Subject: Fan module for our 1U switch

Hello,

We make 1U network switches for data centres. We need a plug-in fan module that a technician can change from the aisle while the switch runs, without tools and with nothing loose to drop. We expect 50,000 a year, spares included, and aim for 15 euros each at the works.

The module draws air in at the aisle and must carry off 120 W at a rise of 15 K, against 500 Pa in the switch. Inlet air reaches 40 °C, and it should run five years without a stop. A slot gives 12 V and 30 W at most.

The bay is fixed: 43 mm wide and 41.4 mm high, with a sill that modules catch on. To its right are 12 mm of free chassis face. That face has an M3 thread 25.65 mm from the bay's middle and 16.7 mm above its floor, and a status lamp at 26.3 and 8 mm that must stay visible. Our fan board's edge lies 45.7 mm behind that face, 8.7 mm above the floor. It is 1.6 mm thick and 23 mm wide, with nine level fingers at 2.54 mm, and may sit 0.25 mm off. Ground must connect first and presence last. The switch reads a serial number from the module.

Nothing may stand out more than 30 mm from the chassis face. Plugging and pulling should stay under 40 N. Somebody will pull with 100 N while it is still fastened, or use a screwdriver at 0.6 N·m; it must work afterwards. Holes in the face may be 6 mm across at most, the face must be earthed to the chassis, and moulded plastics must be UL 94 V-0. Blue, seen from the aisle, marks this airflow direction.

Our suppliers cover sheet metal, machining, casting, moulding, extrusion, wire forming, finishing, electronics and catalogue parts.

Regards,
Hardware purchasing

**Design reasoning**

## What the heat and the bay ask for

Carrying off 120 W at 15 K with air of 40 °C takes 120 / (1.13 × 1005 × 15) = 0.0070 m³/s, or 25 m³/h, against 500 Pa. The bay's height of 41.4 mm admits a standard 40 mm fan and nothing larger.

The aim for the fan is 59 m³/h in free air and 1,200 Pa at no flow, at 30,000 rpm. A straight line between these leaves 690 Pa at 25 m³/h, or 650 Pa in air that warm. Pressure falls with the square of speed, so at 20,000 rpm the same line gives only about 180 Pa. Power rises with the cube: 24 W at 30,000 rpm becomes 32 W at 33,000, which is over the slot's limit. That fixes the top speed.

The mechanical worst case is 100 N on the handle with the module still fastened.

## Choices that shape the layout

| Question | Taken | Alternative | Why it loses |
|---|---|---|---|
| Rotors | one, 28 mm deep | two in series, 56 mm | the board's edge is 46.5 mm behind the module's front |
| Fan source | bought motor, own frame and impeller | complete bought fan | the cost aim: two mouldings should repay their tools at this volume, which quotes have to show |
| Body | two sheet parts | one folded sheet | the ear needs a strong grade, the tapped collars a soft one |
| Connector | floating | fixed | the slot gives 0.1 mm each way in height; the board may be 0.25 mm off |
| Handle | 4 mm rod | folded strip, 10 mm wide | the strip shades more than twice as much of the intake |
| Earthing | gasket on the roof side | gasket all round | more rubbing against the 40 N limit |

## Sheet steel in a 1.5 mm gap

A 40 mm fan in a 43 mm bay leaves 1.5 mm a side. It is spent on 0.2 mm play to the fan, a 0.8 mm wall, a 0.4 mm bead and 0.1 mm clearance. The bracket's floor turns up at the rear by 30°, so that it climbs the sill.

Four tabs lie on the fan's inlet face. Their collars give 1.8 mm of M3 thread, or 3.6 turns, without nuts.

The faceplate carries an ear to the right, 0.8 mm thick. With 100 N at the captive screw and 6.3 mm to the bracket's flange, bending spread over the 29.5 mm of sheet at the root gives 100 × 6.3 / (29.5 × 0.8² / 6) = 200 MPa. The load doesn't spread evenly, so I estimate 270 MPa at the root. S350GD, with a yield point of 350 MPa, bears that. A 0.6 mm sheet would see 480 MPa and yield.

The honeycomb's cells are 4.5 mm across flats and 5.2 mm over corners. They open about 690 mm², close to the 730 mm² between hub and bore. The bracket's flanges cover parts of the cells along the left edge and round the screws.

The handle stands 9 mm left of the middle, so that its screws also clamp the bracket's far flange without a strip of steel across the intake.

## A screw that can't be lost

A turned ferrule is flared into the ear. The screw's 3 mm thread sits behind a lip of 2.6 mm, and its 2.2 mm neck slides through. A spring throws the head out by 4.3 mm when the screw is undone; the tip is then level with the ear's back and can't scrape the chassis. The spring's rate is 70,000 × 0.3⁴ / (8 × 3.6³ × 4) = 0.38 N/mm, so it pushes with 0.8 N at rest and 2.5 N when home.

At 0.6 N·m the screw pulls about 0.6 / (0.2 × 0.003) = 1,000 N. That is 260 MPa in the neck before torsion, so the screw is hardened.

Two fingers pinch with about 30 N. On a smooth 7 mm head, at a friction of 0.2, they would turn with 30 × 0.2 × 7 = 42 N·mm, and the screw would pull 70 N, less than somebody at the handle. So the head is knurled, 4 mm high and 10 mm wide, which is all the ear allows. At a grip of about 0.5 that gives 30 × 0.5 × 10 = 150 N·mm and a pull of 250 N. Seen from the front, 2.1 mm stay free to the lamp's window and 0.2 mm to the marker.

## A plug that follows the board

The connector hangs on two bushes under the lower fan screws, with 0.3 mm of float each way across and 0.4 mm in height. A funnel catches the board's edge.

The connector passes the bay's sill before the skid can lift the module by its 1.2 mm, so it must end higher than that. Its apron and screw heads lie 1.5 mm above the floor, and the holder 1.3 mm. The end play of 0.2 mm, over 6.3 mm of height, lets the screw heads droop by 5.2 × 0.2 / 6.3 = 0.17 mm, and the draft in the holder's slots adds 0.03 mm; that leaves 1.3 mm. An apron at 0.8 mm would strike a sill that the skid can climb. The price is that only 0.6 mm of plastic stays under the apron's screw holes.

The board's fingers end level, so the order must come from the module. The contacts sit at three depths, 0.5 mm apart: ground first, presence last. Each tine presses with about 1.5 N. Friction is then about 9 × 2 × 1.5 × 0.3 = 8 N.

The order holds only if the module goes in straight. With beads at the front alone, the rear's 0.5 mm of play a side would set the 20.3 mm row of contacts askew by 20.3 × 0.6 / 27.2 = 0.45 mm. The connector's end play adds 20.3 × 0.2 / 38.8 = 0.10 mm, and together that is more than a step. So the bracket has a second pair of beads, 22.8 mm behind the first. They cut the module's share to 20.3 × 0.2 / 22.8 = 0.18 mm, which makes 0.28 mm in all.

The identity board behind the contacts is meant for the serial memory, and for a fuse, a suppressor and a surge limiter on the 12 V supply. Its tongue stands in the hub's wake, out of the main flow.

## A rotor at 500 turns a second

The impeller is pressed on the motor's cup, and five staked lugs hold it if the plastic relaxes. Five blades each wrap 60° of their 72° pitch, so a two-part mould opens straight. Putty balances the rotor to G6.3.

Behind it, seven fixed vanes straighten the flow and carry the motor. Webs from its boss to every vane put the rocking frequency at an estimated 670 Hz, above the 500 Hz of full speed.

## Materials and processes at 50,000 a year

| Piece | Material | Process and what it asks |
|---|---|---|
| Faceplate | S350GD+Z, 0.8 mm, galvanised | progressive die, black paint; bend reliefs, bare flanges for earthing |
| Bracket | DX51D, 0.8 mm | progressive die; one thickness, 0.8 mm bend radius |
| Handle | aluminium 6063-T6 | bent soft, aged, tapped, anodised blue; one bend radius |
| Ferrule | stainless 304 | turned, flared, crimped |
| Captive screw | 23MnB4 | headed from 5 mm wire with the shank extruded, neck turned, knurl and thread rolled, hardened, plated |
| Spring | stainless 304 | coiled |
| Gasket | foam in conductive fabric | profile cut to length |
| Frame, impeller, housing | PBT-GF30 V0 | moulded; draft, blades and vanes that don't overlap along the pull |
| Holder | PA6-GF30 V0 | moulded |
| Float bushes | brass | turned in one chucking, as length sets the end play |
| Contacts | phosphor bronze, 0.6 mm | blanked flat, gold over nickel |
| Identity board | FR4 | etched, placed, reflowed |
| Marker, label | PC and PET film | die-cut |

The motor, to be ordered with two ball bearings for its life, and all other screws are bought. The metric screws have locking patches against vibration.

## Putting it together

1. Flare the empty ferrule into the ear, insert spring and screw, and crimp the lip shut.
2. Screw the faceplate to the bracket, then the handle from behind while the bracket is empty.
3. Press and stake the impeller on the bare rotor cup and balance it, so that no press force goes through the bearings.
4. Glue the stator into the frame and fit the rotor.
5. Lower the fan into the bracket and screw it on from behind, with bushes and holder under the lower screws.
6. Press the contacts into the housing, solder the board to them, join the leads, and screw the connector to the holder.
7. Stick on gasket, marker and label; program and test.

## Check against the brief

The model that follows doesn't yet have the serial memory, the fuse, the suppressor and the surge limiter; all four must be in it before release.

| Target | Verdict |
|---|---|
| Bay 43 × 41.4 mm, with sill | size met: 42.8 × 40.9 mm, and the gasket fills a 1.0 mm gap; the sill to be tested: the skid lifts 1.2 mm, and the connector, which passes first, hangs no lower than 1.3 mm above the floor. But only 0.5 mm is free under the roof, so the buyer has to give the sill's height and the opening above it |
| 12 mm of chassis face | met: 9.3 mm |
| M3 thread, lamp | thread met: 4.3 mm of screw enters; lamp open: 3.2 mm window, hidden from more than about 18° above |
| 30 mm stand-out | met: 26.8 mm |
| 120 W at 15 K, 500 Pa | to be tested |
| 30 W | met on the motor's rating, 24 W |
| Five years at 40 °C | to be tested |
| No tools, nothing loose | met: fingers do up and undo the knurled 10 mm head, with about 0.15 N·m; open once a screwdriver has tightened it |
| Change while the switch runs | not shown: ground makes first, but the current surge on plugging has to be worked out and limited on the identity board |
| Board 0.25 mm off | met: float 0.3 and 0.4 mm, plus slot play |
| Contact order | met if the buyer confirms ground on the seventh and eighth fingers, counted from the ear's side, and presence on the ninth; otherwise the contacts' depths must be changed round. The steps are 0.5 mm, of which standing askew uses up 0.28 mm at most |
| Serial number | missed: the identity board is there for it, but its circuit has to be worked out. Two contacts each for 12 V and ground, one for presence and two for the fan's speed leave two for the memory, and the slot gives no lower voltage to feed it. The buyer has to say which finger carries what and how the switch reads the memory; then it can be chosen, placed and wired, together with the fuse and the suppressor |
| Under 40 N | to be tested |
| 100 N fastened; 0.6 N·m | to be tested |
| Holes 6 mm | met: 5.2 mm |
| Earthed face | met if the flanges are kept free of paint: gasket above, bare flange below |
| V-0 mouldings, blue mark | mark met: blue handle and marker; V-0 met if the grades ordered are listed for it at the thinnest walls, 0.6 mm and less |
| 15 euros | not costed: quotes must be added up before release; served by stamped sheet, flat contacts and own mouldings |

Weak spots I accept, except where marked open:
- A 100 N pull may leave a set of about 0.1 mm at the grip. DX51D has no guaranteed yield point, so the bracket needs that test too.
- The handle is 35 mm to the side of the captive screw, so such a pull also rocks the module. Open: the ear's 270 MPa leaves this out, and its root has to be recalculated with it.
- The side seams, 0.5 mm wide, have no gasket.
- A captive screw tightened with a screwdriver will need one again: even on the 10 mm head, 0.6 N·m takes 0.6 / 0.01 = 60 N at each of two fingers. Open: unless the buyer allows a tool then, the head must lose its slot and cross.
- The captive screw's head hides the lamp from eyes more than about 18° above it; one must then look from the side. Open: if the buyer doesn't count that as visible, ferrule and head must be shorter.
- The motor is a special size from one maker, not a catalogue part. Open: the buyer has to agree to that source.
- Nothing seals against liquid.
- There is no key against upside-down insertion; the plug then passes over the board and the screw finds no thread.

design.py (build123d, millimetres) builds the pieces and their assembly, and ends with product, the parts list, where each made piece names the folder of its shop programs. Its other words: bodies: what moves as one, the first standing still; joins: how the copies of a body hold; joints: a tree, each at 0 in the pose drawn; stops: copies that meet at the end of a range; springs: their two ends; cables: drawn only; order: each copy with the way it comes from, and how far; show: about six seconds of the product at work; set: formed after fitting; part_of: the larger machine; yearly: how many are made in a year; spec: the ratings, loads, sizes and flows of such a product; tools: tool points with their payload.

FILE: design.py
"""Hot-swap fan module for a 1U switch. Air enters at the grille (x = 0) and leaves over the connector."""
import math
from collections import namedtuple

from build123d import *


SHEET = 0.8  # faceplate and bracket; 100 N on the handle, with the screw done up, gives 270 MPa along the ear's root
FACE_STEEL = "structural steel S355"  # to be ordered as S350GD+Z, galvanised, for the bare earthing flanges
BRACKET_STEEL = "galvanised steel DX51D"  # a forming grade, for the tapped collars
RELIEF, RELIEF_DEEP, RELIEF_R, TIP_ROUND = 0.9, 0.6, 0.4, 0.5  # slots beside the bends
M3, M3_PITCH, M3_CLEAR = 3, 0.5, 3.4
DRAFT = 0.5

# Fan frame, standard face "fan 40"
FAN, FAN_DEEP, FAN_CORNER, FAN_PITCH, FAN_HOLE = 40, 28, 3.4, 32, 3.3
FAN_X, AXIS_Z = 7, SHEET + FAN / 2
FAN_BACK, BOLT = FAN_X + FAN_DEEP, FAN_PITCH / 2
INLET_FLANGE, OUTLET_FLANGE, BARREL_R, RIB = 4, 3.5, 21.1, 5.2
BORE_R, BELL_R, BELL_SQUARE, BELL_DEEP = 18.9, 20, 38.3, 2
SCREW_SEAT_D, SCREW_SEAT_DEEP = 5.8, 1.2  # flat seats in the four outlet corners
BASE_Z, BASE_FLOOR, LEAD_WINDOW, WINDOW_UP = 20, 1.5, (5.2, 1.6), 8  # the cup that carries the motor
SEAT_Z, SEAT_R, WEB_THICK = 21.5, 5.7, 1.2  # its boss, webbed to each vane: warm, the motor rocks at 670 Hz and turns at 500
CRUSH_R, CRUSH = 0.4, 0.03  # ribs that centre the bearing tube while its glue cures

# Impeller and guide vanes: edges along the axis, half the wrap in degrees
Row = namedtuple("Row", "count lead trail wrap thick")
BLADES, VANES = Row(5, 4.5, 17.5, 30, 1), Row(7, 20.8, 27.2, -7, 1.3)
CAMBER, BLADE_SPAN, TIP_R = 0.4, (9, 19.5), 18.5
HUB_R, HUB_WALL, HUB_Z, HUB_ROUND, HUB_DRAFT = 11.2, 1.2, (0.2, 19), 0.8, 1
LUG_WIDE, LUG = 3, 0.8  # one behind each blade, heat-staked into a notch in the rotor cup's rim
# Once staked, the rotor is balanced to ISO 21940 G6.3 in two planes: putty in the hub's pockets and inside the cup's rim
HUB_FACE, DISH_R, GATE_R, PUTTY_COUNT, PUTTY_R, PUTTY_D, PUTTY_DEEP = 2, 6.2, 1.2, 15, 8.5, 2.6, 1

# Motor: a fan maker's own size, smaller than stock ones, mounted by its bearing tube (heat-cured epoxy) and its notched cup
ROTOR_D, ROTOR_WALL, CUP_WALL, CUP_RIM, SHAFT_D, SHAFT_LONG, AIR_GAP = 20, 2, 0.6, 2, 2, 23, 0.3
TUBE_D, DRIVER_D, DRIVER_THICK = 8, 19, 1
ROTOR_Z, ROTOR_FIT, GLUE_GAP = HUB_Z[0] + HUB_FACE, 0.08, 0.15

# Bracket
BEND_R, FAN_PLAY = 0.8, 0.2
BEND_OUT = BEND_R + SHEET
WALL_Y = FAN / 2 + FAN_PLAY + SHEET
FLOOR_Y = WALL_Y - BEND_OUT
SKID_ROOT, SKID_HALF, SKID_ANGLE, SKID_LONG = 15, 6, 30, 2  # the floor runs on under the fan and turns up, to climb the bay's sill
STRIP_X, STRIP_HALF = (SHEET + BEND_OUT, FAN_X - BEND_OUT), 19.5
NOTCH_X, NOTCH_HALF, NOTCH_R = 15.8, 11.4, 4
LEG_X, WALL_X, REAR_NOTCH_Z, WALL_R = 26.2, 34.4, 12.4, 2.5
WALL_TOP = {-1: 40.8, 1: 38.8}  # by side
TAB_WIDE, TAB_REACH, TAB_R = 7, 8.2, 1.5
FRONT_Z, FRONT_Y = (1.9, 38.6), {-1: 17.2, 1: 18.4}  # flanges behind the faceplate
LOBE, LOBE_R, COLLAR_HIGH = 3.2, 2.5, 1  # their lobes round the screws, and the tapped collars
FRONT_BEND_TOP = {-1: 31.5, 1: FRONT_Z[1]}  # the near bend ends under the faceplate's side flange
BEAD_X, BEAD_Z, BEAD_TOP, BEAD_HIGH = (7.2, 30), 24.4, (4.6, 0.8), 0.4  # for a bay 43 wide; two pairs keep the module straight

# Faceplate, in (y, z)
FACE_BEND_R = 0.7
FACE_BEND_OUT = FACE_BEND_R + SHEET
FACE_Y, FACE_TOP, EAR_Y, EAR_TOP = 20.5, 39.4, -30.8, 31
SIDE_Y, FACE_BOTTOM = WALL_Y - FACE_BEND_OUT, FACE_BEND_OUT  # side and bottom flange lie flush with the bracket's wall and floor
LEDGE_HALF, LEDGE_Z, TOP_REACH, SIDE_REACH, SEAM, FOOT_HALF = 14.8, 38.9, 4.5, 2.6, 0.2, 19
TOP_TAB_Y, SIDE_Z = (LEDGE_HALF + RELIEF, SIDE_Y), (EAR_TOP + RELIEF, FACE_TOP - SHEET)
FACE_FLANGES = [  # middle of the root, direction, width, reach, corner radius
    ((0, LEDGE_Z), 90, 2 * LEDGE_HALF, TOP_REACH, TIP_ROUND),
    *[((side * sum(TOP_TAB_Y) / 2, FACE_TOP), 90, TOP_TAB_Y[1] - TOP_TAB_Y[0], TOP_REACH, TIP_ROUND) for side in (-1, 1)],
    ((-SIDE_Y, sum(SIDE_Z) / 2), 180, SIDE_Z[1] - SIDE_Z[0], SIDE_REACH, TIP_ROUND),
    ((0, FACE_BOTTOM), -90, 2 * FOOT_HALF, TOP_REACH, TIP_ROUND)]  # stiffens the face and closes the seam to the bay's floor
GRILLE_Y, GRILLE_Z, GRILLE_HALF, GRILLE_TOP = 1.2, 20.7, 18.3, 36.6
GRILLE_BOTTOM = FACE_BOTTOM + 2 * SHEET  # the lowest cells lose their tips beside the bend
HEX_AF, HEX_PITCH = 4.5, 5.3
HEX_ROWS = [(-1, 2), (-2.5, 0.5), (-3, 3), (-3.5, 3.5), (-3, 3), (-2.5, 2.5), (-2, 2), (-1.5, 0.5)]  # first and last cell, from below
FACE_SCREW_OFF, FACE_SCREW_LAND = (15, 13.4), 4.2  # on a diagonal
FACE_SCREWS = {side: (GRILLE_Y + side * FACE_SCREW_OFF[0], GRILLE_Z - side * FACE_SCREW_OFF[1]) for side in (-1, 1)}
SINK_D, SINK_HOLE = 5.5, 4.4
FERRULE_AT = (EAR_Y - FACE_Y) / 2, 16.7
LAMP_AT, LAMP_D = (-26.3, 8), 3.2  # window for the chassis's status lamp

# Handle
ROD, HANDLE_Y, HANDLE_Z, HANDLE_OUT, HANDLE_R, HANDLE_LAND = 4, 9, (10.3, 35.8), 24, 7.5, 3.2
HANDLE_THREAD, HANDLE_CLEAR, HANDLE_TAP, HANDLE_CORE, HANDLE_DRILL = 2.5, 2.9, 6.5, 2.05, 8
FACE_HOLES = [(LAMP_AT, LAMP_D), *[((HANDLE_Y, z), HANDLE_CLEAR) for z in HANDLE_Z]]

# Captive screw, ISO metric M3 x 0.5 into the chassis
FERRULE_D, FERRULE_LONG, RIM_D, RIM_LONG = 5.6, 7, 6.2, 0.6
POCKET_D, POCKET_DEEP, CRIMP_WIDE, CRIMP_DEEP = 4.4, 2.5, 0.8, 0.2
FERRULE_HOLE, SPIGOT_D, FLARE, THROAT_D = 4.7, 4.6, 0.3, 3.4
LIP_OPEN_D, LIP_D = 3.1, 2.6  # the lip is turned to let the thread pass, and crimped shut behind it
HEAD_D, HEAD_HIGH, HEAD_ROUND, SHOULDER_D, SHOULDER_LONG, NECK_D, POINT = 10, 4, 0.6, 3, 1.5, 2.2, 0.4
KNURL_COUNT, KNURL = 24, 0.6  # grooves for the fingers, and the side of their square section
SLOT_WIDE, SLOT_DEEP, CROSS, CROSS_DEEP = 1, 1, 4, 1.6
TRAVEL = 4.3
HEAD_X = -FERRULE_LONG - TRAVEL
SCREW_LONG = SHEET - HEAD_X
THREAD_LONG = FERRULE_LONG + SHEET - POCKET_DEEP - CRIMP_WIDE  # more than the travel: home, thread fills the chassis's hole from its face
SPRING_D, SPRING_WIRE, SPRING_FITTED, SPRING_FREE = 3.9, 0.3, POCKET_DEEP + TRAVEL, 9

# Gasket and stickers
GASKET_LONG, GASKET_WIDE, GASKET_HIGH, GASKET_X = 30.6, 3.6, 1.5, 2.7  # squeezed by a third in a bay 41.4 high
MARKER, MARKER_AT = (8.6, 8.2, 0.3), (-25.3, 26)  # just above the captive screw's head
LABEL, STICKER_R = (FAN_DEEP, 12, 0.1), 1.2

# Connector housing
PLUG_X, PLUG_Z = 41.7, 8.3
NOSE, NOSE_LONG, NOSE_CHAMFER = (31.6, 6), 12.8, 0.6
WING_THICK, WING_LONG, WING_GUSSET, WING_NOTCH, WING_NOTCH_Z = 2, 6.5, 2.6, (1.4, 1, 1.5), -0.8
WING_Y = NOSE[1] / 2 - WING_THICK
APRON_HALF, APRON_THICK, APRON_PAD, APRON_BOTTOM = 11.8, 1.2, 0.8, 1.5  # it passes the sill before the skid, which lifts 1.2
PLUG_SCREW_Y, PLUG_SCREW_Z, PLUG_SCREW_CLEAR, PLUG_PILOT = 9, 3.3, 2.4, 1.7

# It takes a card edge 1.6 thick with 9 fingers at 2.54, at the height PLUG_Z + FLOAT[1]; that bends each tine 0.2 aside, with 1.5 N.
# The ear alone stops the module: the card is then CARD_IN deep, and END_GAP clear of the slot's floor
PINS, PIN_PITCH, CARD_SLOT, CARD_IN, END_GAP = 9, 2.54, (23.4, 1.8), 8, 1
MOUTH, MOUTH_UP, FUNNEL_DEEP, FUNNEL_ANGLE = (25.6, 4.3), 0.25, 1.7, 40  # more lead-in above, as the nose hangs low in its float
PIN_Y = [(k - (PINS - 1) / 2) * PIN_PITCH for k in range(PINS)]
CELL, CELL_FLOOR, STAGGER, CORING, CORING_Y, CORING_FLOOR = (1.4, 3.9), 0.2, 0.5, (1.4, 3.8), 14.1, 1.5
PIN_SEAT = [CELL_FLOOR + STAGGER * step for step in (1, 1, 1, 1, 1, 1, 2, 2, 0)]  # ground (7, 8) makes first, presence (9) last
CONTACT_THICK, FORK_GAP, TINE_ROOT, TINE_TIP, TINE_LONG, NIB_GAP, NIB_RAMP = 0.6, 2.1, 0.7, 0.5, 8, 1.05, 1
TIP_GAP = 2.3  # wider than the slot, so that the tips lie behind the plastic
YOKE, SHANK, SHANK_LONG, BARB, TAIL, TAIL_LONG = 0.9, 1.6, 1.3, 0.1, 0.9, 2.7

# Connector holder
BLOCK_Y, BLOCK_Z, BLOCK_ROUND, NIB = (12.1, FAN / 2), (2.8, 9.35), 2, (1.3, 0.8, 0.9)  # the wings sit on the blocks, a nib in each notch
BOSS_R, TIE_Z, TIE_THICK, POST_R = 3.3, (2.3, 4.7), 2, 2.1
HOLDER_BOTTOM = 1.3  # bosses and posts are cut flat here, to pass the sill

# The lower fan screws clamp the fan through two bushes. On these the holder floats by FLOAT each way in y and z,
# and END_PLAY lets the nose tilt; it hangs at the bottom of its float until the card lifts it
FLOAT, END_PLAY = (0.3, 0.4), 0.2
BUSH_D, BUSH_BORE, BUSH_OUT, BUSH_FLANGE = 4, 3.2, 4, 1

# Identity board and leads
BOARD_THICK, BOARD_HALF, BOARD_TOP, TONGUE_HALF, TONGUE_TOP, BOARD_R = 1, 11.7, 10.4, 6.5, 18.3, 1  # the tongue stands in the hub's wake
BOARD_X = PLUG_X - APRON_THICK
PIN_HOLE, LEAD_HOLE, LEAD_Z, LEAD_Y = 1.3, 0.8, 16.5, (-3, -1, 1, 3)
BOARD_HOLES = {"contacts": ([(y, PLUG_Z) for y in PIN_Y], PIN_HOLE),
               "leads": ([(y, LEAD_Z) for y in LEAD_Y], LEAD_HOLE),
               "screws": ([(side * PLUG_SCREW_Y, PLUG_SCREW_Z) for side in (-1, 1)], PLUG_SCREW_CLEAR)}

# Bought screws; the metric ones have a locking patch against the fan's vibration
FACE_SCREW_LONG, HANDLE_SCREW_LONG, TOP_BOLT_LONG, LOW_BOLT_LONG, PLUG_SCREW_LONG = 3, 6, 30, 35, 7
BOLT_HEAD_D, BOLT_HEAD_HIGH, PLUG_SCREW_D = 5.6, 2.4, 2

UP = (Align.CENTER, Align.CENTER, Align.MIN)
DOWN = (Align.CENTER, Align.CENTER, Align.MAX)
FORWARD = Rot(0, 180, 0)


def axial(x, y=0, z=0):
    """A place whose own z runs along the fan's axis, its x and y along the product's y and z."""
    return Location(Plane((x, y, z), x_dir=(0, 1, 0), z_dir=(1, 0, 0)))


def outline(corners):
    """A face through corners (x, y) or (x, y, radius)."""
    with BuildSketch() as face:
        Polygon(*[c[:2] for c in corners], align=None)
        for x, y, radius in [c for c in corners if any(c[2:])]:
            fillet(face.vertices().sort_by_distance((x, y, 0))[0], radius)
    shape = face.face()
    return shape if shape.normal_at().Z > 0 else -shape


def flange(wide, reach, corner, inner):
    """A flange that bends up from the y axis and ends reach above the sheet's underside."""
    with BuildPart() as bent:
        with BuildSketch(Plane.XZ):
            with Locations((0, inner + SHEET)):
                Circle(inner + SHEET)
                Circle(inner, mode=Mode.SUBTRACT)
                Rectangle(reach, reach, align=(Align.MIN, Align.MAX), mode=Mode.INTERSECT)
            with Locations((inner, inner + SHEET)):
                Rectangle(SHEET, reach - inner - SHEET, align=Align.MIN)
        extrude(amount=wide / 2, both=True)
        if corner:
            fillet(bent.edges().filter_by(Axis.X).group_by(Axis.Z)[-1], corner)
    return bent.part


# Faceplate

def face_outline():
    notch_z, notch_y = LEDGE_Z - RELIEF_DEEP, RELIEF_DEEP - SIDE_Y
    top = [(TOP_TAB_Y[0], FACE_TOP), (TOP_TAB_Y[0], notch_z, RELIEF_R), (LEDGE_HALF, notch_z, RELIEF_R), (LEDGE_HALF, LEDGE_Z)]
    side = [(-SIDE_Y, FACE_TOP), (-SIDE_Y, SIDE_Z[0]), (notch_y, SIDE_Z[0], RELIEF_R), (notch_y, EAR_TOP, RELIEF_R)]
    ear = [(EAR_Y, EAR_TOP, 2), (EAR_Y, 0, 1.2), (-FACE_Y, 0, 0.6), (-FACE_Y, FACE_BOTTOM, 0.8)]
    far = [(FACE_Y, FACE_BOTTOM, 1), (FACE_Y, FACE_TOP, TIP_ROUND)]
    return outline(top + [(-y, *rest) for y, *rest in top[::-1]] + side + ear + far)


def grille():
    """The honeycomb's cells, trimmed to the field and round the screws."""
    rise = HEX_PITCH * math.sin(math.radians(60))
    cells = [(GRILLE_Y + (first + k) * HEX_PITCH, GRILLE_Z + (row - (len(HEX_ROWS) - 1) / 2) * rise)
             for row, (first, last) in enumerate(HEX_ROWS) for k in range(int(last - first) + 1)]
    with BuildSketch() as holes:
        with Locations(cells):
            RegularPolygon(HEX_AF / 2, 6, major_radius=False, rotation=30)
        with Locations((GRILLE_Y, (GRILLE_BOTTOM + GRILLE_TOP) / 2)):
            Rectangle(2 * GRILLE_HALF, GRILLE_TOP - GRILLE_BOTTOM, mode=Mode.INTERSECT)
        with Locations(*FACE_SCREWS.values()):
            Circle(FACE_SCREW_LAND, mode=Mode.SUBTRACT)
        with Locations([(HANDLE_Y, z) for z in HANDLE_Z]):
            Circle(HANDLE_LAND, mode=Mode.SUBTRACT)
    return holes.sketch


def make_faceplate():
    with BuildPart() as plate:
        with BuildSketch():
            add(face_outline())
            add(grille(), mode=Mode.SUBTRACT)
            for at, d in FACE_HOLES:
                with Locations(at):
                    Circle(d / 2, mode=Mode.SUBTRACT)
        extrude(amount=SHEET)
        with Locations([Location(at, (180, 0, 0)) for at in FACE_SCREWS.values()]):
            CounterSinkHole(SINK_HOLE / 2, SINK_D / 2, SHEET, 90)
        with Locations((*FERRULE_AT, SHEET)):
            CounterSinkHole(FERRULE_HOLE / 2, FERRULE_HOLE / 2 + FLARE, SHEET, 90)
        for at, way, *sizes in FACE_FLANGES:
            add(Location(at, way) * flange(*sizes, FACE_BEND_R))
    return plate.part


# Bracket. Each wall is drawn on its outer face, y = side * height, z inward.

def wall_outline(side):
    low, high, top = AXIS_Z - NOTCH_HALF, AXIS_Z + NOTCH_HALF, WALL_TOP[side]
    (root, back), foot, head = STRIP_X, AXIS_Z - STRIP_HALF, AXIS_Z + STRIP_HALF
    rear = [(NOTCH_X, BEND_OUT), (LEG_X, BEND_OUT), (LEG_X, REAR_NOTCH_Z, WALL_R), (WALL_X, REAR_NOTCH_Z, WALL_R), (WALL_X, top, WALL_R)]
    upper = [(NOTCH_X, top, WALL_R), (NOTCH_X, high, NOTCH_R), (back, high), (back, head)]
    step, step_z = SIDE_REACH + SEAM, FRONT_BEND_TOP[side]
    front = [(step, head, TIP_ROUND), (step, step_z + step - root, TIP_ROUND), (root, step_z)] if side < 0 else [(root, head, TIP_ROUND)]
    lower = [(root, foot, TIP_ROUND), (back, foot), (back, low), (NOTCH_X, low, WALL_R)]
    return outline([(x, side * z, *radius) for x, z, *radius in rear + upper + front + lower])


def wall_flanges(side):
    """The two fan tabs and the front flange's root: middle of the root, direction, width, reach, corner radius."""
    tabs = [((STRIP_X[1], side * (AXIS_Z + k * BOLT)), 0, TAB_WIDE, TAB_REACH, TAB_R) for k in (-1, 1)]
    low, high = FRONT_Z[0], FRONT_BEND_TOP[side]
    return tabs + [((STRIP_X[0], side * (low + high) / 2), 180, high - low, BEND_OUT + TIP_ROUND, 0)]


def front_outline(side):
    """The flange that the faceplate lies on, in (y, z). The far one is clamped by the handle's screws too."""
    (low, high), edge, (y, z) = FRONT_Z, side * FRONT_Y[side], FACE_SCREWS[side]
    if side < 0:
        tip, free = y + LOBE, 2 * TIP_ROUND - FLOOR_Y
        lobes = [(edge, low, TIP_ROUND), (edge, z - LOBE / 2 - (tip - edge), LOBE_R), (tip, z - LOBE / 2, LOBE_R), (tip, high, LOBE_R),
                 (free, high, 1), (free, FRONT_BEND_TOP[side], TIP_ROUND)]
    else:
        tip, (lower, upper) = HANDLE_Y - LOBE, HANDLE_Z
        lobes = [(y - LOBE, low, LOBE_R), (tip, lower - LOBE / 2, LOBE_R), (tip, lower + LOBE, LOBE_R), (edge, lower + LOBE / 2, 1),
                 (edge, upper - LOBE - (edge - y + LOBE), LOBE_R), (y - LOBE, upper - LOBE, LOBE_R), (tip, upper - LOBE, LOBE_R), (tip, high, LOBE_R)]
    return outline([(side * FLOOR_Y, low), *lobes, (side * FLOOR_Y, FRONT_BEND_TOP[side])])


def bead():
    """The rib that rubs on the bay's wall, rising below z = 0."""
    with BuildPart() as rib:
        with BuildSketch():
            SlotOverall(*[size + 2 * BEAD_HIGH for size in BEAD_TOP])
        extrude(amount=-BEAD_HIGH, taper=45)
    return rib.part


def wall(side):
    with BuildPart() as sheet:
        extrude(wall_outline(side), SHEET)
        for z, mode in ((0, Mode.ADD), (SHEET, Mode.SUBTRACT)):
            for x in BEAD_X:
                add(Pos(x, side * BEAD_Z, z) * bead(), mode=mode)
        for at, way, *sizes in wall_flanges(side):
            add(Location(at, way) * flange(*sizes, BEND_R))
    return sheet.part

def floor_outline():
    half = [(TOP_REACH + SEAM, FLOOR_Y, 1), (LEG_X, FLOOR_Y), (LEG_X, SKID_ROOT, 1), (FAN_BACK - 1, SKID_HALF, 1), (FAN_BACK, SKID_HALF)]
    return outline(half + [(x, -y, *radius) for x, y, *radius in half[::-1]])


def skid():
    """The floor's upturned end; it bends up from the y axis."""
    with BuildPart() as ramp:
        with BuildSketch(Plane.YZ):
            Rectangle(2 * SKID_HALF, SHEET, align=(Align.CENTER, Align.MIN))
        revolve(axis=Axis((0, 0, BEND_OUT), (0, -1, 0)), revolution_arc=SKID_ANGLE)
        extrude(ramp.faces().sort_by(Axis.X)[-1], SKID_LONG)
    return ramp.part


def make_bracket():
    with BuildPart() as bracket:
        extrude(floor_outline(), SHEET)
        add(Pos(FAN_BACK, 0, 0) * skid())
        for side in (-1, 1):
            add(Location(((NOTCH_X + LEG_X) / 2, side * FLOOR_Y), side * 90) * flange(LEG_X - NOTCH_X, NOTCH_HALF / 2, 0, BEND_R))
            add(Location((0, side * WALL_Y, 0), (side * 90, 0, 0)) * wall(side))
            extrude(axial(SHEET) * front_outline(side), SHEET)
            with Locations(axial(SHEET, *FACE_SCREWS[side]), *[axial(FAN_X, side * BOLT, AXIS_Z + k * BOLT) * FORWARD for k in (-1, 1)]):
                Cylinder((M3 + SHEET) / 2, SHEET + COLLAR_HIGH, align=UP)
                Cylinder(M3 / 2, SHEET + COLLAR_HIGH, align=UP, mode=Mode.SUBTRACT)
        with Locations([axial(SHEET, HANDLE_Y, z) for z in HANDLE_Z]):
            Hole(HANDLE_CLEAR / 2, SHEET)
    return bracket.part


def make_handle():
    span = HANDLE_Z[1] - HANDLE_Z[0]
    with BuildPart() as handle:
        with BuildLine(Plane.XZ):
            FilletPolyline((0, 0), (-HANDLE_OUT, 0), (-HANDLE_OUT, span), (0, span), radius=HANDLE_R)
        with BuildSketch(Plane.YZ):
            Circle(ROD / 2)
        sweep()
        with Locations(axial(0), axial(0, 0, span)):
            CounterBoreHole(HANDLE_CORE / 2, HANDLE_THREAD / 2, HANDLE_TAP, HANDLE_DRILL)
    return handle.part

# Captive screw

def make_ferrule_blank():
    """As turned; z = 0 seats on the ear."""
    mouth, body = -FERRULE_LONG, FERRULE_D / 2
    with BuildPart() as blank:
        with BuildSketch(Plane.XZ):
            add(outline([(0, mouth), (RIM_D / 2, mouth), (RIM_D / 2, mouth + RIM_LONG), (body, mouth + 2 * RIM_LONG),
                         (body, 0), (SPIGOT_D / 2, 0), (SPIGOT_D / 2, SHEET), (0, SHEET)]))
        revolve()
        with Locations(Pos(0, 0, mouth) * FORWARD):
            CounterBoreHole(LIP_OPEN_D / 2, POCKET_D / 2, POCKET_DEEP)
        with Locations((0, 0, SHEET)):
            Hole(THROAT_D / 2, THREAD_LONG)
    return blank.part


def make_ferrule():
    """The spigot is flared into the ear; the crimp closes the lip, which traps the screw's thread."""
    with BuildPart() as ferrule:
        add(make_ferrule_blank())
        with Locations((0, 0, SHEET)):
            Cone(SPIGOT_D / 2, FERRULE_HOLE / 2 + FLARE, FLARE + (FERRULE_HOLE - SPIGOT_D) / 2, align=DOWN)
            CounterSinkHole(THROAT_D / 2, THROAT_D / 2 + FLARE, SHEET, 90)
        for outer, inner, mode in ((FERRULE_D, FERRULE_D - 2 * CRIMP_DEEP, Mode.SUBTRACT), (LIP_OPEN_D, LIP_D, Mode.ADD)):
            with BuildSketch(Plane.XY.offset(POCKET_DEEP - FERRULE_LONG)):
                Circle(outer / 2)
                Circle(inner / 2, mode=Mode.SUBTRACT)
            extrude(amount=CRIMP_WIDE, mode=mode)
    return ferrule.part


def cross(size, wide):
    with BuildSketch() as recess:
        Rectangle(size, wide)
        Rectangle(wide, size)
    return recess.sketch


def make_captive_screw():
    with BuildPart() as screw:
        Cylinder(HEAD_D / 2, HEAD_HIGH, align=UP)
        fillet(screw.edges().sort_by(Axis.Z)[-1], HEAD_ROUND)
        with BuildSketch():
            with PolarLocations(HEAD_D / 2, KNURL_COUNT):
                Rectangle(KNURL, KNURL, rotation=45)
        extrude(amount=HEAD_HIGH, mode=Mode.SUBTRACT)
        Cylinder(SHOULDER_D / 2, SHOULDER_LONG, align=DOWN)
        Cylinder(NECK_D / 2, SCREW_LONG, align=DOWN)
        with Locations((0, 0, -SCREW_LONG)):
            Cylinder(M3 / 2, THREAD_LONG, align=UP)
        chamfer(screw.edges().sort_by(Axis.Z)[0], POINT)
        with BuildSketch(Plane.XY.offset(HEAD_HIGH)):
            add(cross(CROSS, SLOT_WIDE))
        extrude(amount=-CROSS_DEEP, mode=Mode.SUBTRACT)
        with Locations((0, 0, HEAD_HIGH)):
            Box(HEAD_D + 1, SLOT_WIDE, SLOT_DEEP, align=DOWN, mode=Mode.SUBTRACT)
    return screw.part


def make_spring():
    with BuildPart() as spring:
        Cylinder(SPRING_D / 2, SPRING_FITTED, align=UP)
        Hole(SPRING_D / 2 - SPRING_WIRE)
    return spring.part


# Stuck on

def gasket_section():
    with BuildSketch() as section:
        Ellipse(GASKET_WIDE / 2, GASKET_HIGH)
        split(bisect_by=Plane.XZ, keep=Keep.BOTTOM)
    return section.face()


def make_gasket():
    # Foam in a conductive fabric skin
    with BuildPart() as gasket:
        extrude(gasket_section(), GASKET_LONG / 2, both=True)
    return gasket.part


def sticker(long, wide, thick):
    with BuildPart() as film:
        with BuildSketch():
            RectangleRounded(long, wide, STICKER_R)
        extrude(amount=thick)
    return film.part


def make_marker():
    return sticker(*MARKER)


def make_label():
    return sticker(*LABEL)


# Fan. Its pieces are drawn from the middle of the inlet face, z along the flow.

def spokes(row, radius=0):
    """One place for each blade of a row, the first straight down."""
    return PolarLocations(radius, row.count, -90)


def camber(row, radius):
    """Leading edge, middle and trailing edge of a blade's mean line on the tangent plane at that radius."""
    half = radius * math.tan(math.radians(row.wrap))
    return (half, row.lead), (0, row.lead + CAMBER * (row.trail - row.lead)), (-half, row.trail)


def blades(row, inner, outer):
    with BuildPart() as blade:
        for radius in BLADE_SPAN:
            with BuildSketch(Plane.YZ.offset(radius)):
                SlotArc(Edge.make_three_point_arc(*camber(row, radius)), row.thick)
        loft()
        Cylinder(outer, FAN_DEEP, align=UP, mode=Mode.INTERSECT)
        Cylinder(inner, FAN_DEEP, align=UP, mode=Mode.SUBTRACT)
    return [place * blade.part for place in spokes(row)]


def shadows(row, parting):
    """What lies between each blade's mean line and the parting plane, and so belongs to the other mould half."""
    with BuildPart() as wedge:
        for radius in BLADE_SPAN:
            near, middle, far = sorted(camber(row, radius), key=lambda point: abs(point[1] - parting))
            past = far[0] + math.copysign(0.7 * row.thick, far[0])
            with BuildSketch(Plane.YZ.offset(radius)):
                with BuildLine():
                    ThreePointArc(near, middle, far)
                    Polyline(far, (past, far[1]), (past, parting), near)
                make_face()
        loft()
    return [place * wedge.part for place in spokes(row)]


def drafted(radius, parting, ends, draft=DRAFT):
    """A round body about z that has this radius at the parting, and widens by the draft toward both ends."""
    rim = [(radius + abs(z - parting) * math.tan(math.radians(draft)), z) for z in sorted({*ends, parting})]
    with BuildPart() as body:
        with BuildSketch(Plane.XZ):
            add(outline([(0, ends[0]), *rim, (0, ends[1])]))
        revolve()
    return body.part


def frame_pockets():
    """The two pockets between barrel and corner ribs that open on the +y side."""
    front, back = INLET_FLANGE, FAN_DEEP - OUTLET_FLANGE
    with BuildPart() as pockets:
        with BuildSketch(Plane((0, FAN / 2, (front + back) / 2), x_dir=(1, 0, 0), z_dir=(0, -1, 0))):
            Rectangle(FAN, back - front)
        extrude(amount=FAN / 4, taper=2 * DRAFT)
        with BuildSketch():
            with Locations(Location((0, RIB / math.sqrt(2)), 45)):
                Rectangle(FAN, FAN, align=Align.MIN)
            Circle(BARREL_R, mode=Mode.SUBTRACT)
        extrude(amount=FAN_DEEP, mode=Mode.INTERSECT)
    return pockets.part


def frame_block():
    with BuildPart() as block:
        with BuildSketch():
            RectangleRounded(FAN, FAN, FAN_CORNER)
        extrude(amount=FAN_DEEP)
        with PolarLocations(0, 4):
            add(frame_pockets(), mode=Mode.SUBTRACT)
    return block.part


def inlet_bell():
    """The bore flares into the four corners."""
    with BuildPart() as bell:
        Cone(BELL_R, BORE_R, BELL_DEEP, align=UP)
        Box(BELL_SQUARE, BELL_SQUARE, BELL_DEEP, align=UP, mode=Mode.INTERSECT)
    return bell.part


def make_fan_frame():
    floor, seat = FAN_DEEP - BASE_FLOOR, FAN_DEEP - SCREW_SEAT_DEEP
    with BuildPart() as frame:
        add(frame_block())
        add(drafted(BORE_R, VANES.lead, (0, FAN_DEEP)), mode=Mode.SUBTRACT)
        add(inlet_bell(), mode=Mode.SUBTRACT)
        with GridLocations(FAN_PITCH, FAN_PITCH, 2, 2):
            add(drafted(FAN_HOLE / 2, FAN_DEEP / 2, (0, FAN_DEEP)), mode=Mode.SUBTRACT)
            add(drafted(SCREW_SEAT_D / 2, seat, (seat, FAN_DEEP), 2 * DRAFT), mode=Mode.SUBTRACT)
        add(drafted(HUB_R, VANES.lead, (BASE_Z, FAN_DEEP), -DRAFT))
        add(drafted(HUB_R - HUB_WALL, floor, (BASE_Z, floor)), mode=Mode.SUBTRACT)
        add(drafted(SEAT_R, SEAT_Z, (SEAT_Z, floor)))
        with BuildSketch(Plane.XY.offset(floor)):
            with spokes(VANES):
                Rectangle(HUB_R - HUB_WALL / 2, WEB_THICK, align=(Align.MIN, Align.CENTER))
        extrude(amount=SEAT_Z - floor, taper=DRAFT)
        with BuildSketch():
            Circle((TUBE_D + GLUE_GAP) / 2)
            with spokes(VANES, TUBE_D / 2 + CRUSH_R - CRUSH):
                Circle(CRUSH_R, mode=Mode.SUBTRACT)
        extrude(amount=FAN_DEEP, mode=Mode.SUBTRACT)
        with BuildSketch(Plane.XY.offset(floor)):
            with Locations((0, WINDOW_UP)):
                SlotOverall(*LEAD_WINDOW)
        extrude(amount=BASE_FLOOR, mode=Mode.SUBTRACT)
        add(blades(VANES, HUB_R - HUB_WALL / 2, (BORE_R + FAN / 2) / 2))
    return frame.part


def lugs(inner, low):
    """Blocks round the hub's rim, from this radius outward and this height up."""
    with BuildPart() as blocks:
        with BuildSketch(Plane.XY.offset(low)):
            with spokes(BLADES, inner):
                Rectangle(LUG, LUG_WIDE, align=(Align.MIN, Align.CENTER))
        extrude(amount=LUG)
    return blocks.part


def staked_lugs():
    return lugs(ROTOR_D / 2 - LUG + 0.2, HUB_Z[1] - LUG)


def impeller_body():
    reverse = drafted(HUB_R + 0.03, BLADES.trail, (HUB_Z[0], BLADES.trail), HUB_DRAFT)  # behind a blade the draft runs the other way
    with BuildPart() as impeller:
        add(drafted(HUB_R, BLADES.trail, HUB_Z, -HUB_DRAFT))
        fillet(impeller.edges().sort_by(Axis.Z)[0], HUB_ROUND)
        with BuildSketch(Plane.XY.offset(HUB_Z[0])):
            Circle(DISH_R)
            Circle(GATE_R, mode=Mode.SUBTRACT)
        extrude(amount=HUB_FACE - HUB_WALL, mode=Mode.SUBTRACT)
        with BuildSketch(Plane.XY.offset(HUB_Z[0])):
            with PolarLocations(PUTTY_R, PUTTY_COUNT):
                Circle(PUTTY_D / 2)
        extrude(amount=PUTTY_DEEP, taper=HUB_DRAFT, mode=Mode.SUBTRACT)
        add([reverse & shadow for shadow in shadows(BLADES, BLADES.trail)])
        add(blades(BLADES, HUB_R - HUB_WALL / 2, TIP_R))
        add(drafted((ROTOR_D - ROTOR_FIT) / 2, ROTOR_Z, (ROTOR_Z, FAN_DEEP)), mode=Mode.SUBTRACT)
    return impeller.part


def make_impeller_blank():
    """As moulded, with the lugs upright on the rim."""
    return impeller_body() + lugs(ROTOR_D / 2 + 0.2, HUB_Z[1])


def make_impeller():
    return impeller_body() + staked_lugs()


def make_motor_rotor():
    with BuildPart() as rotor:
        add(drafted(ROTOR_D / 2, ROTOR_Z, (ROTOR_Z, HUB_Z[1])))  # drawn steel cup
        add(staked_lugs(), mode=Mode.SUBTRACT)
        with Locations((0, 0, HUB_Z[1])):
            Cylinder(ROTOR_D / 2 - CUP_WALL, CUP_RIM, align=DOWN, mode=Mode.SUBTRACT)  # the rim behind the magnet
        with Locations((0, 0, ROTOR_Z + ROTOR_WALL)):
            Cylinder(ROTOR_D / 2 - ROTOR_WALL, FAN_DEEP, align=UP, mode=Mode.SUBTRACT)  # inside the ring magnet
            Cylinder(SHAFT_D / 2, SHAFT_LONG, align=UP)
    return rotor.part


def make_motor_stator():
    start = ROTOR_Z + ROTOR_WALL + AIR_GAP
    with BuildPart() as stator:
        with Locations((0, 0, BASE_Z)):
            Cylinder(DRIVER_D / 2, DRIVER_THICK, align=UP)
            Cylinder(SEAT_R, SEAT_Z - BASE_Z, align=UP)  # shoulder
        with Locations((0, 0, start)):
            Cylinder(TUBE_D / 2, FAN_DEEP - start, align=UP)  # bearing tube, open at the rear for the shaft's retaining ring
            Cylinder(ROTOR_D / 2 - ROTOR_WALL - AIR_GAP, BASE_Z - start, align=UP)  # wound core
            Cylinder(SHAFT_D / 2 + 0.02, FAN_DEEP, align=UP, mode=Mode.SUBTRACT)
    return stator.part


# Connector. Holder and board are drawn with y as the height over the floor, the housing about its card slot.

def make_float_bush():
    with BuildPart() as bush:
        Cylinder(BOLT_HEAD_D / 2, BUSH_FLANGE, align=UP)
        Cylinder(BUSH_D / 2, SCREW_SEAT_DEEP + BUSH_OUT, align=UP)
        Hole(BUSH_BORE / 2)
    return bush.part


def nib():
    """It stands half in the block and half in the wing's notch."""
    wide, high, long = NIB
    with BuildPart() as stud:
        with Locations((FAN / 2 - WING_NOTCH[2] + 0.1, BLOCK_Z[1], PLUG_X - FAN_BACK + WING_NOTCH_Z - WING_NOTCH[0] / 2)):
            Box(wide, 2 * high, long, align=(Align.MIN, Align.CENTER, Align.CENTER))
    return stud.part


def make_holder():
    long, post, seat = PLUG_X - FAN_BACK, BOARD_X - BOARD_THICK - FAN_BACK, BUSH_OUT - END_PLAY
    (inner, outer), (low, high) = BLOCK_Y, BLOCK_Z
    eye, room = AXIS_Z - BOLT - FLOAT[1], BOLT_HEAD_D + 2 * FLOAT[0] + 0.1
    with BuildPart() as holder:
        with BuildSketch():
            with Locations(((inner + outer) / 2, (low + high) / 2)):
                Rectangle(outer - inner, high - low)
        extrude(amount=long, taper=DRAFT)
        fillet(holder.faces().sort_by(Axis.Z)[-1].edges().sort_by(Axis.Y)[0], BLOCK_ROUND)
        add(nib())
        with BuildSketch():
            with Locations((0, TIE_Z[0])):
                Rectangle(BOLT, TIE_Z[1] - TIE_Z[0], align=Align.MIN)
        extrude(amount=TIE_THICK)
        with BuildSketch():
            with Locations((PLUG_SCREW_Y, TIE_Z[0])):
                Rectangle(BOLT - PLUG_SCREW_Y, TIE_Z[1] - TIE_Z[0], align=Align.MIN)
        extrude(amount=seat, taper=DRAFT)
        with BuildSketch(Plane.XY.offset(seat)):
            with Locations((BOLT, eye + FLOAT[1] / 2 - room / 2)):
                SlotOverall(2 * room, room, 90)
        extrude(amount=long, mode=Mode.SUBTRACT)
        with Locations((BOLT, eye)):
            add(drafted(BOSS_R, 0, (0, seat), -DRAFT))
        with BuildSketch():
            with Locations((BOLT, eye)):
                RectangleRounded(BUSH_D + 2 * FLOAT[0], BUSH_D + 2 * FLOAT[1], BUSH_D / 2)
        extrude(amount=seat, taper=-DRAFT, mode=Mode.SUBTRACT)
        with Locations((PLUG_SCREW_Y, PLUG_SCREW_Z)):
            add(drafted(POST_R, 0, (0, post), -DRAFT))
            Hole(PLUG_PILOT / 2)
        with BuildSketch():
            with Locations((0, HOLDER_BOTTOM)):
                Rectangle(FAN, 2, align=(Align.CENTER, Align.MAX))
        extrude(amount=long, taper=-DRAFT, mode=Mode.SUBTRACT)
        mirror(about=Plane.YZ)
    return holder.part


def wing_notch():
    long, high, deep = WING_NOTCH
    with BuildPart() as notch:
        with Locations((FAN / 2 - deep, WING_Y + high, WING_NOTCH_Z)):
            Box(2 * deep, 2 * high, long, align=(Align.MIN, Align.MAX, Align.MAX))
    return notch.part


def make_housing():
    half, top = NOSE[0] / 2, NOSE[1] / 2
    with BuildPart() as housing:
        with BuildSketch():
            with Locations(((APRON_HALF + FAN / 2) / 2, top - WING_THICK / 2)):
                Rectangle(FAN / 2 - APRON_HALF, WING_THICK)
        extrude(amount=-WING_LONG, taper=DRAFT)
        with BuildSketch(Plane.XZ.offset(-WING_Y)):
            add(outline([(half - 1, 0), (FAN / 2, 0), (half - 0.1, WING_GUSSET), (half - 1, WING_GUSSET)]))
        extrude(amount=-WING_THICK)
        add(wing_notch(), mode=Mode.SUBTRACT)
        mirror(about=Plane.YZ)
        with BuildSketch():
            Rectangle(*NOSE)
        extrude(amount=NOSE_LONG, taper=DRAFT)
        chamfer(housing.faces().sort_by(Axis.Z)[-1].edges().sort_by(Axis.Y)[0], NOSE_CHAMFER)
        with BuildSketch(Plane.XY.offset(APRON_PAD)):
            add(outline([(-APRON_HALF, APRON_BOTTOM - PLUG_Z, 1), (APRON_HALF, APRON_BOTTOM - PLUG_Z, 1), (APRON_HALF, top - 0.1), (-APRON_HALF, top - 0.1)]))
            with Locations([(side * PLUG_SCREW_Y, PLUG_SCREW_Z - PLUG_Z) for side in (-1, 1)]):
                Circle(PLUG_SCREW_CLEAR / 2, mode=Mode.SUBTRACT)
        extrude(amount=-APRON_PAD - APRON_THICK)
        cells = [(CELL, y, floor) for y, floor in zip(PIN_Y, PIN_SEAT)]
        corings = [(CORING, side * CORING_Y, CORING_FLOOR) for side in (-1, 1)]
        for size, y, floor in (*cells, *corings, (CARD_SLOT, 0, NOSE_LONG - CARD_IN - END_GAP)):
            with BuildSketch(Plane.XY.offset(floor)):
                with Locations((y, 0)):
                    Rectangle(*size)
            extrude(amount=NOSE_LONG, taper=-DRAFT, mode=Mode.SUBTRACT)
        with BuildSketch(Plane.XY.offset(NOSE_LONG)):
            with Locations((0, MOUTH_UP)):
                Rectangle(*MOUTH)
        extrude(amount=-FUNNEL_DEEP, taper=FUNNEL_ANGLE, mode=Mode.SUBTRACT)
        with Locations([(y, 0) for y in PIN_Y]):
            Box(CONTACT_THICK, SHANK, 4 * APRON_THICK, mode=Mode.SUBTRACT)
    return housing.part


def contact_outline():
    """A fork whose two nibs pinch the card; x = 0 seats on the cell's floor, and barbs bite into it."""
    touch, inner, tip, shank = YOKE + TINE_LONG, FORK_GAP / 2, TIP_GAP / 2, SHANK / 2
    stem = [(-SHANK_LONG - TAIL_LONG, TAIL / 2, 0.3), (-SHANK_LONG, TAIL / 2), (-SHANK_LONG, shank - BARB),
            (-SHANK_LONG / 2, shank + BARB), (-SHANK_LONG / 2, shank), (0, shank)]
    tine = [(0, inner + TINE_ROOT, 0.3), (touch - NIB_RAMP, inner + TINE_TIP), (touch + NIB_RAMP, tip + TINE_TIP, 0.3), (touch + NIB_RAMP, tip),
            (touch, NIB_GAP / 2, 0.5), (touch - NIB_RAMP, inner), (YOKE, inner, 0.8)]
    return outline(stem + tine + [(x, -y, *radius) for x, y, *radius in (stem + tine)[::-1]])


def make_contact():
    with BuildPart() as contact:
        extrude(contact_outline(), CONTACT_THICK)
    return contact.part


def board_outline():
    half = [(BOARD_HALF, APRON_BOTTOM), (BOARD_HALF, BOARD_TOP), (TONGUE_HALF, BOARD_TOP), (TONGUE_HALF, TONGUE_TOP)]
    return outline([(side * x, y, BOARD_R) for side in (1, -1) for x, y in half[::side]])

def make_board():
    with BuildPart() as board:
        extrude(board_outline(), BOARD_THICK)
        for places, d in BOARD_HOLES.values():
            with Locations(places):
                Hole(d / 2)
    return board.part


# Bought screws

def make_pan_screw(d, long, head_d, head_high):
    with BuildPart() as screw:
        Cylinder(head_d / 2, head_high, align=UP)
        fillet(screw.edges().sort_by(Axis.Z)[-1], head_high / 2)
        Cylinder(d / 2, long, align=DOWN)
        with BuildSketch(Plane.XY.offset(head_high)):
            add(cross(d, d / 4))
        extrude(amount=-head_high * 0.6, mode=Mode.SUBTRACT)
    return screw.part


def make_flat_screw():
    with BuildPart() as screw:
        Cone(SINK_HOLE / 2, SINK_D / 2, (SINK_D - SINK_HOLE) / 2, align=DOWN)
        Cylinder(M3 / 2, FACE_SCREW_LONG, align=DOWN)
        with BuildSketch():
            add(cross(2.6, 0.7))
        extrude(amount=-1.2, taper=10, mode=Mode.SUBTRACT)
    return screw.part

if __name__ == "__main__":
    fan = axial(FAN_X, 0, AXIS_Z)
    contact, bush, face_screw = make_contact(), make_float_bush(), make_flat_screw()
    top_bolt, low_bolt = [make_pan_screw(M3, long, BOLT_HEAD_D, BOLT_HEAD_HIGH) for long in (TOP_BOLT_LONG, LOW_BOLT_LONG)]
    plug_screw = make_pan_screw(PLUG_SCREW_D, PLUG_SCREW_LONG, 3.6, 1.5)
    handle_screw = make_pan_screw(HANDLE_THREAD, HANDLE_SCREW_LONG, 5, 2.1)
    assembly = Compound(children=[
        Location() * make_bracket(),  # Bracket-1
        axial(0) * make_faceplate(),  # Faceplate-1
        *[axial(0, *at) * FORWARD * face_screw for at in FACE_SCREWS.values()],  # Faceplate screw
        Pos(0, HANDLE_Y, HANDLE_Z[0]) * make_handle(),  # Handle-1
        *[axial(2 * SHEET, HANDLE_Y, z) * handle_screw for z in HANDLE_Z],  # Handle screw
        axial(0, *FERRULE_AT) * make_ferrule(),  # Ferrule-1
        axial(HEAD_X, *FERRULE_AT) * make_spring(),  # Spring-1
        axial(HEAD_X, *FERRULE_AT) * FORWARD * make_captive_screw(),  # Captive screw-1
        Location((GASKET_X, 0, LEDGE_Z + FACE_BEND_OUT), (90, 0, 0)) * make_gasket(),  # EMI gasket-1
        axial(0, *MARKER_AT) * FORWARD * make_marker(),  # Airflow marker-1
        Pos(FAN_X + FAN_DEEP / 2, 0, AXIS_Z + FAN / 2) * make_label(),  # Label-1
        fan * make_fan_frame(),  # Fan frame-1
        fan * make_impeller(),  # Impeller-1
        fan * make_motor_stator(),  # Fan motor stator-1
        fan * make_motor_rotor(),  # Fan motor rotor-1
        *[axial(FAN_BACK - SCREW_SEAT_DEEP, side * BOLT, AXIS_Z + BOLT) * top_bolt for side in (-1, 1)],  # Upper fan screw
        *[axial(FAN_BACK - SCREW_SEAT_DEEP, side * BOLT, AXIS_Z - BOLT) * bush for side in (-1, 1)],  # Float bush
        *[axial(FAN_BACK + BUSH_OUT, side * BOLT, AXIS_Z - BOLT) * low_bolt for side in (-1, 1)],  # Lower fan screw
        axial(FAN_BACK) * make_holder(),  # Connector holder-1
        axial(PLUG_X, 0, PLUG_Z) * make_housing(),  # Connector housing-1
        *[Location((PLUG_X + seat, y + CONTACT_THICK / 2, PLUG_Z), (90, 0, 0)) * contact for y, seat in zip(PIN_Y, PIN_SEAT)],  # Contact
        axial(BOARD_X) * FORWARD * make_board(),  # Identity board-1
        *[axial(PLUG_X + APRON_PAD, side * PLUG_SCREW_Y, PLUG_SCREW_Z) * plug_screw for side in (-1, 1)],  # Connector screw
    ])


def copies(name, count):
    return [f"{name}-{k + 1}" for k in range(count)]


def thread(start, long, d=M3, pitch=M3_PITCH):
    return [{"male": True, "d": d, "pitch": pitch, "from": [0, 0, -start], "to": [0, 0, -long]}]


MOTOR = "fan motor 12 V 24 W, brushless, 20 x 24, 30000 rpm, PWM and tachometer, for fan 40 x 28 of 35 CFM 1200 Pa"
REAR, FRONT, ABOVE, BELOW = [1, 0, 0], [-1, 0, 0], [0, 0, 1], [0, 0, -1]

product = {
    "name": "Hot-swap fan module for a 1U switch",
    "yearly": 50000,
    "part_of": "network switch",
    "pieces": {
        "Bracket": {"folder": "bracket", "material": BRACKET_STEEL, "finish": "zinc steel"},
        "Faceplate": {"folder": "faceplate", "material": FACE_STEEL, "finish": "black paint"},
        "Handle": {"folder": "handle", "material": "aluminium 6063-T6", "finish": "#0a86c8 anodised aluminium"},
        "Ferrule": {"folder": "ferrule", "material": "stainless steel 304", "finish": "stainless steel", "set": True},
        "Spring": {"folder": "spring", "material": "stainless steel 304", "finish": "stainless steel"},
        "Captive screw": {"folder": "captive_screw", "material": "bolt steel 23MnB4", "finish": "zinc steel"},
        "EMI gasket": {"folder": "gasket", "material": "foam", "finish": "#bfa896 fabric"},
        "Airflow marker": {"folder": "marker", "material": "PC", "finish": "#58aaf5 plastic"},
        "Label": {"folder": "label", "material": "PET", "finish": "white plastic"},
        "Fan frame": {"folder": "fan_frame", "material": "PBT-GF30 V0", "finish": "black plastic"},
        "Impeller": {"folder": "impeller", "material": "PBT-GF30 V0", "finish": "black plastic", "set": True},
        "Float bush": {"folder": "bush", "material": "brass C360", "finish": "brass"},
        "Connector holder": {"folder": "holder", "material": "PA6-GF30 V0", "finish": "black plastic"},
        "Connector housing": {"folder": "housing", "material": "PBT-GF30 V0", "finish": "black plastic"},
        "Contact": {"folder": "contact", "material": "phosphor bronze", "finish": "gold"},
        "Identity board": {"folder": "board", "material": "FR4", "finish": "green"},
        "Fan motor stator": {"bought": MOTOR, "material": "steel and copper", "finish": "copper", "grams": 16},
        "Fan motor rotor": {"bought": MOTOR, "material": "steel", "finish": "zinc steel", "grams": 12},
        "Faceplate screw": {"bought": f"countersunk screw M3 x {FACE_SCREW_LONG}, undercut head, cross recess", "material": "steel", "finish": "blackened steel",
                            "grams": 0.2, "threads": thread((SINK_D - SINK_HOLE) / 2, FACE_SCREW_LONG)},
        "Upper fan screw": {"bought": f"ISO7045 M3x{TOP_BOLT_LONG}", "finish": "blackened steel"},
        "Lower fan screw": {"bought": f"ISO7045 M3x{LOW_BOLT_LONG}", "finish": "blackened steel"},
        "Handle screw": {"bought": f"ISO7045 M2.5x{HANDLE_SCREW_LONG}"},
        "Connector screw": {"bought": f"thread-forming screw for plastics {PLUG_SCREW_D} x {PLUG_SCREW_LONG}, pan head", "material": "steel",
                            "finish": "blackened steel", "grams": 0.2, "threads": thread(0, PLUG_SCREW_LONG, PLUG_SCREW_D, -0.9)},
    },
    "bodies": {"module": ["Bracket-1"], "rotor": ["Impeller-1", "Fan motor rotor-1"], "screw": ["Captive screw-1"],
               "connector": ["Connector holder-1", "Connector housing-1", "Identity board-1", *copies("Contact", PINS), *copies("Connector screw", 2)]},
    "joins": [["Ferrule-1", "Faceplate-1", "stake"], ["Fan motor stator-1", "Fan frame-1", "glue"],
              ["Impeller-1", "Fan motor rotor-1", "press"], ["Impeller-1", "Fan motor rotor-1", "stake"],
              ["EMI gasket-1", "Faceplate-1", "glue"], ["Airflow marker-1", "Faceplate-1", "glue"], ["Label-1", "Fan frame-1", "glue"],
              *[[pin, "Connector housing-1", "press"] for pin in copies("Contact", PINS)],
              *[[pin, "Identity board-1", "solder"] for pin in copies("Contact", PINS)]],
    "joints": [{"name": "fan", "type": "hinge", "on": "module", "moves": "rotor", "at": [FAN_X, 0, AXIS_Z], "axis": REAR},
               {"name": "lock", "type": "turn-slide", "on": "module", "moves": "screw", "at": [0, *FERRULE_AT], "axis": REAR, "range": [0, TRAVEL]},
               # The float in height; across and in tilt it is the play of this slide
               {"name": "float", "type": "slide", "on": "module", "moves": "connector", "at": [FAN_BACK, 0, AXIS_Z - BOLT], "axis": ABOVE,
                "range": [0, 2 * FLOAT[1]]}],
    "stops": [*[{"joint": "lock.slide", "at": at, "between": ["Captive screw-1", "Ferrule-1"]} for at in (0, TRAVEL)],
              {"joint": "float", "at": 0, "between": ["Connector holder-1", "Float bush-1"]}],
    "springs": [{"copy": "Spring-1", "from": ["screw", [HEAD_X, *FERRULE_AT]], "to": ["module", [HEAD_X + SPRING_FITTED, *FERRULE_AT]]}],
    # Soldered at both ends, with a slack bow behind the hub; a bead of silicone in the frame's window holds them against vibration
    "cables": [{"d": 1.1, "finish": f"{colour} plastic",
                "through": [*[["module", [x, 0.6 * y, AXIS_Z + WINDOW_UP], REAR] for x in (FAN_X + BASE_Z + DRIVER_THICK, FAN_BACK)],
                            ["module", [BOARD_X, y, AXIS_Z + WINDOW_UP - 3], BELOW], ["module", [FAN_BACK + 1.5, y, LEAD_Z + 3], BELOW],
                            ["connector", [BOARD_X - BOARD_THICK, y, LEAD_Z], REAR]]}
               for y, colour in zip(LEAD_Y, ("blue", "yellow", "red", "black"))],
    "order": [
        {"put": ["Bracket-1"]},
        {"group": "front", "steps": [{"put": ["Faceplate-1"]},
                                     {"put": ["Ferrule-1"], "from": FRONT, "travel": 10},  # flared while empty, crimped once the screw is in
                                     {"put": ["Spring-1"], "from": FRONT, "travel": 10},
                                     {"put": ["Captive screw-1"], "from": FRONT, "travel": 20}]},
        {"put": ["@front"], "from": FRONT, "travel": 15},
        {"put": copies("Faceplate screw", 2), "from": FRONT, "travel": 10},
        {"put": ["Handle-1"], "from": FRONT, "travel": 10},
        {"put": copies("Handle screw", 2), "from": REAR, "travel": 40},
        # The rotor is pressed, staked and balanced by itself, so that no press load goes through the bearings; the motor's own ring retains it
        {"group": "wheel", "steps": [{"put": ["Fan motor rotor-1"]}, {"put": ["Impeller-1"], "from": FRONT, "travel": 25}]},
        {"group": "fan", "steps": [{"put": ["Fan frame-1"]},
                                   {"put": ["Fan motor stator-1"], "from": FRONT, "travel": 30},
                                   {"put": ["@wheel"], "from": FRONT, "travel": 30}]},
        {"put": ["@fan"], "from": ABOVE, "travel": 45},
        {"put": copies("Upper fan screw", 2), "from": REAR, "travel": 35},
        {"put": copies("Float bush", 2), "from": REAR, "travel": 10},
        {"put": ["Connector holder-1"], "from": REAR, "travel": 15},
        {"put": copies("Lower fan screw", 2), "from": REAR, "travel": 40},
        {"group": "plug", "steps": [{"put": ["Connector housing-1"]},
                                    {"put": copies("Contact", PINS), "from": REAR, "travel": 20},
                                    {"put": ["Identity board-1"], "from": FRONT, "travel": 10}]},
        {"put": ["@plug"], "path": [[0, 0, 8], [15, 0, 0]]},
        {"put": copies("Connector screw", 2), "from": REAR, "travel": 25},
        {"put": ["EMI gasket-1", "Label-1"], "from": ABOVE, "travel": 10},
        {"put": ["Airflow marker-1"], "from": FRONT, "travel": 10}],
    "show": [{"move": {"lock.slide": TRAVEL, "lock.turn": 360 * TRAVEL / M3_PITCH}, "seconds": 2},
             {"move": {"fan": 2160}, "seconds": 3, "steady": True},
             {"move": {"lock.slide": 0, "lock.turn": 0}, "seconds": 1.5}],
    "spec": {"volts": 12, "watts": 24, "grams": 101, "size": [80.5, 52, 42],
             "mates": [["Fan frame-1", "fan 40"], ["Captive screw-1", "M3"]],
             "swap": {"pull": FRONT, "grip": "Handle-1", "release": "lock", "tools": False, "undo": ["Captive screw-1"]},
             "air": {"in": FRONT, "watts": 120, "rise": 15},
             "amps": {pin: 1 for pin in copies("Contact", PINS)[4:8]},  # two contacts for 12 V, two for ground
             "loads": [{"on": "Handle-1", "newtons": 100, "way": FRONT}]},
}
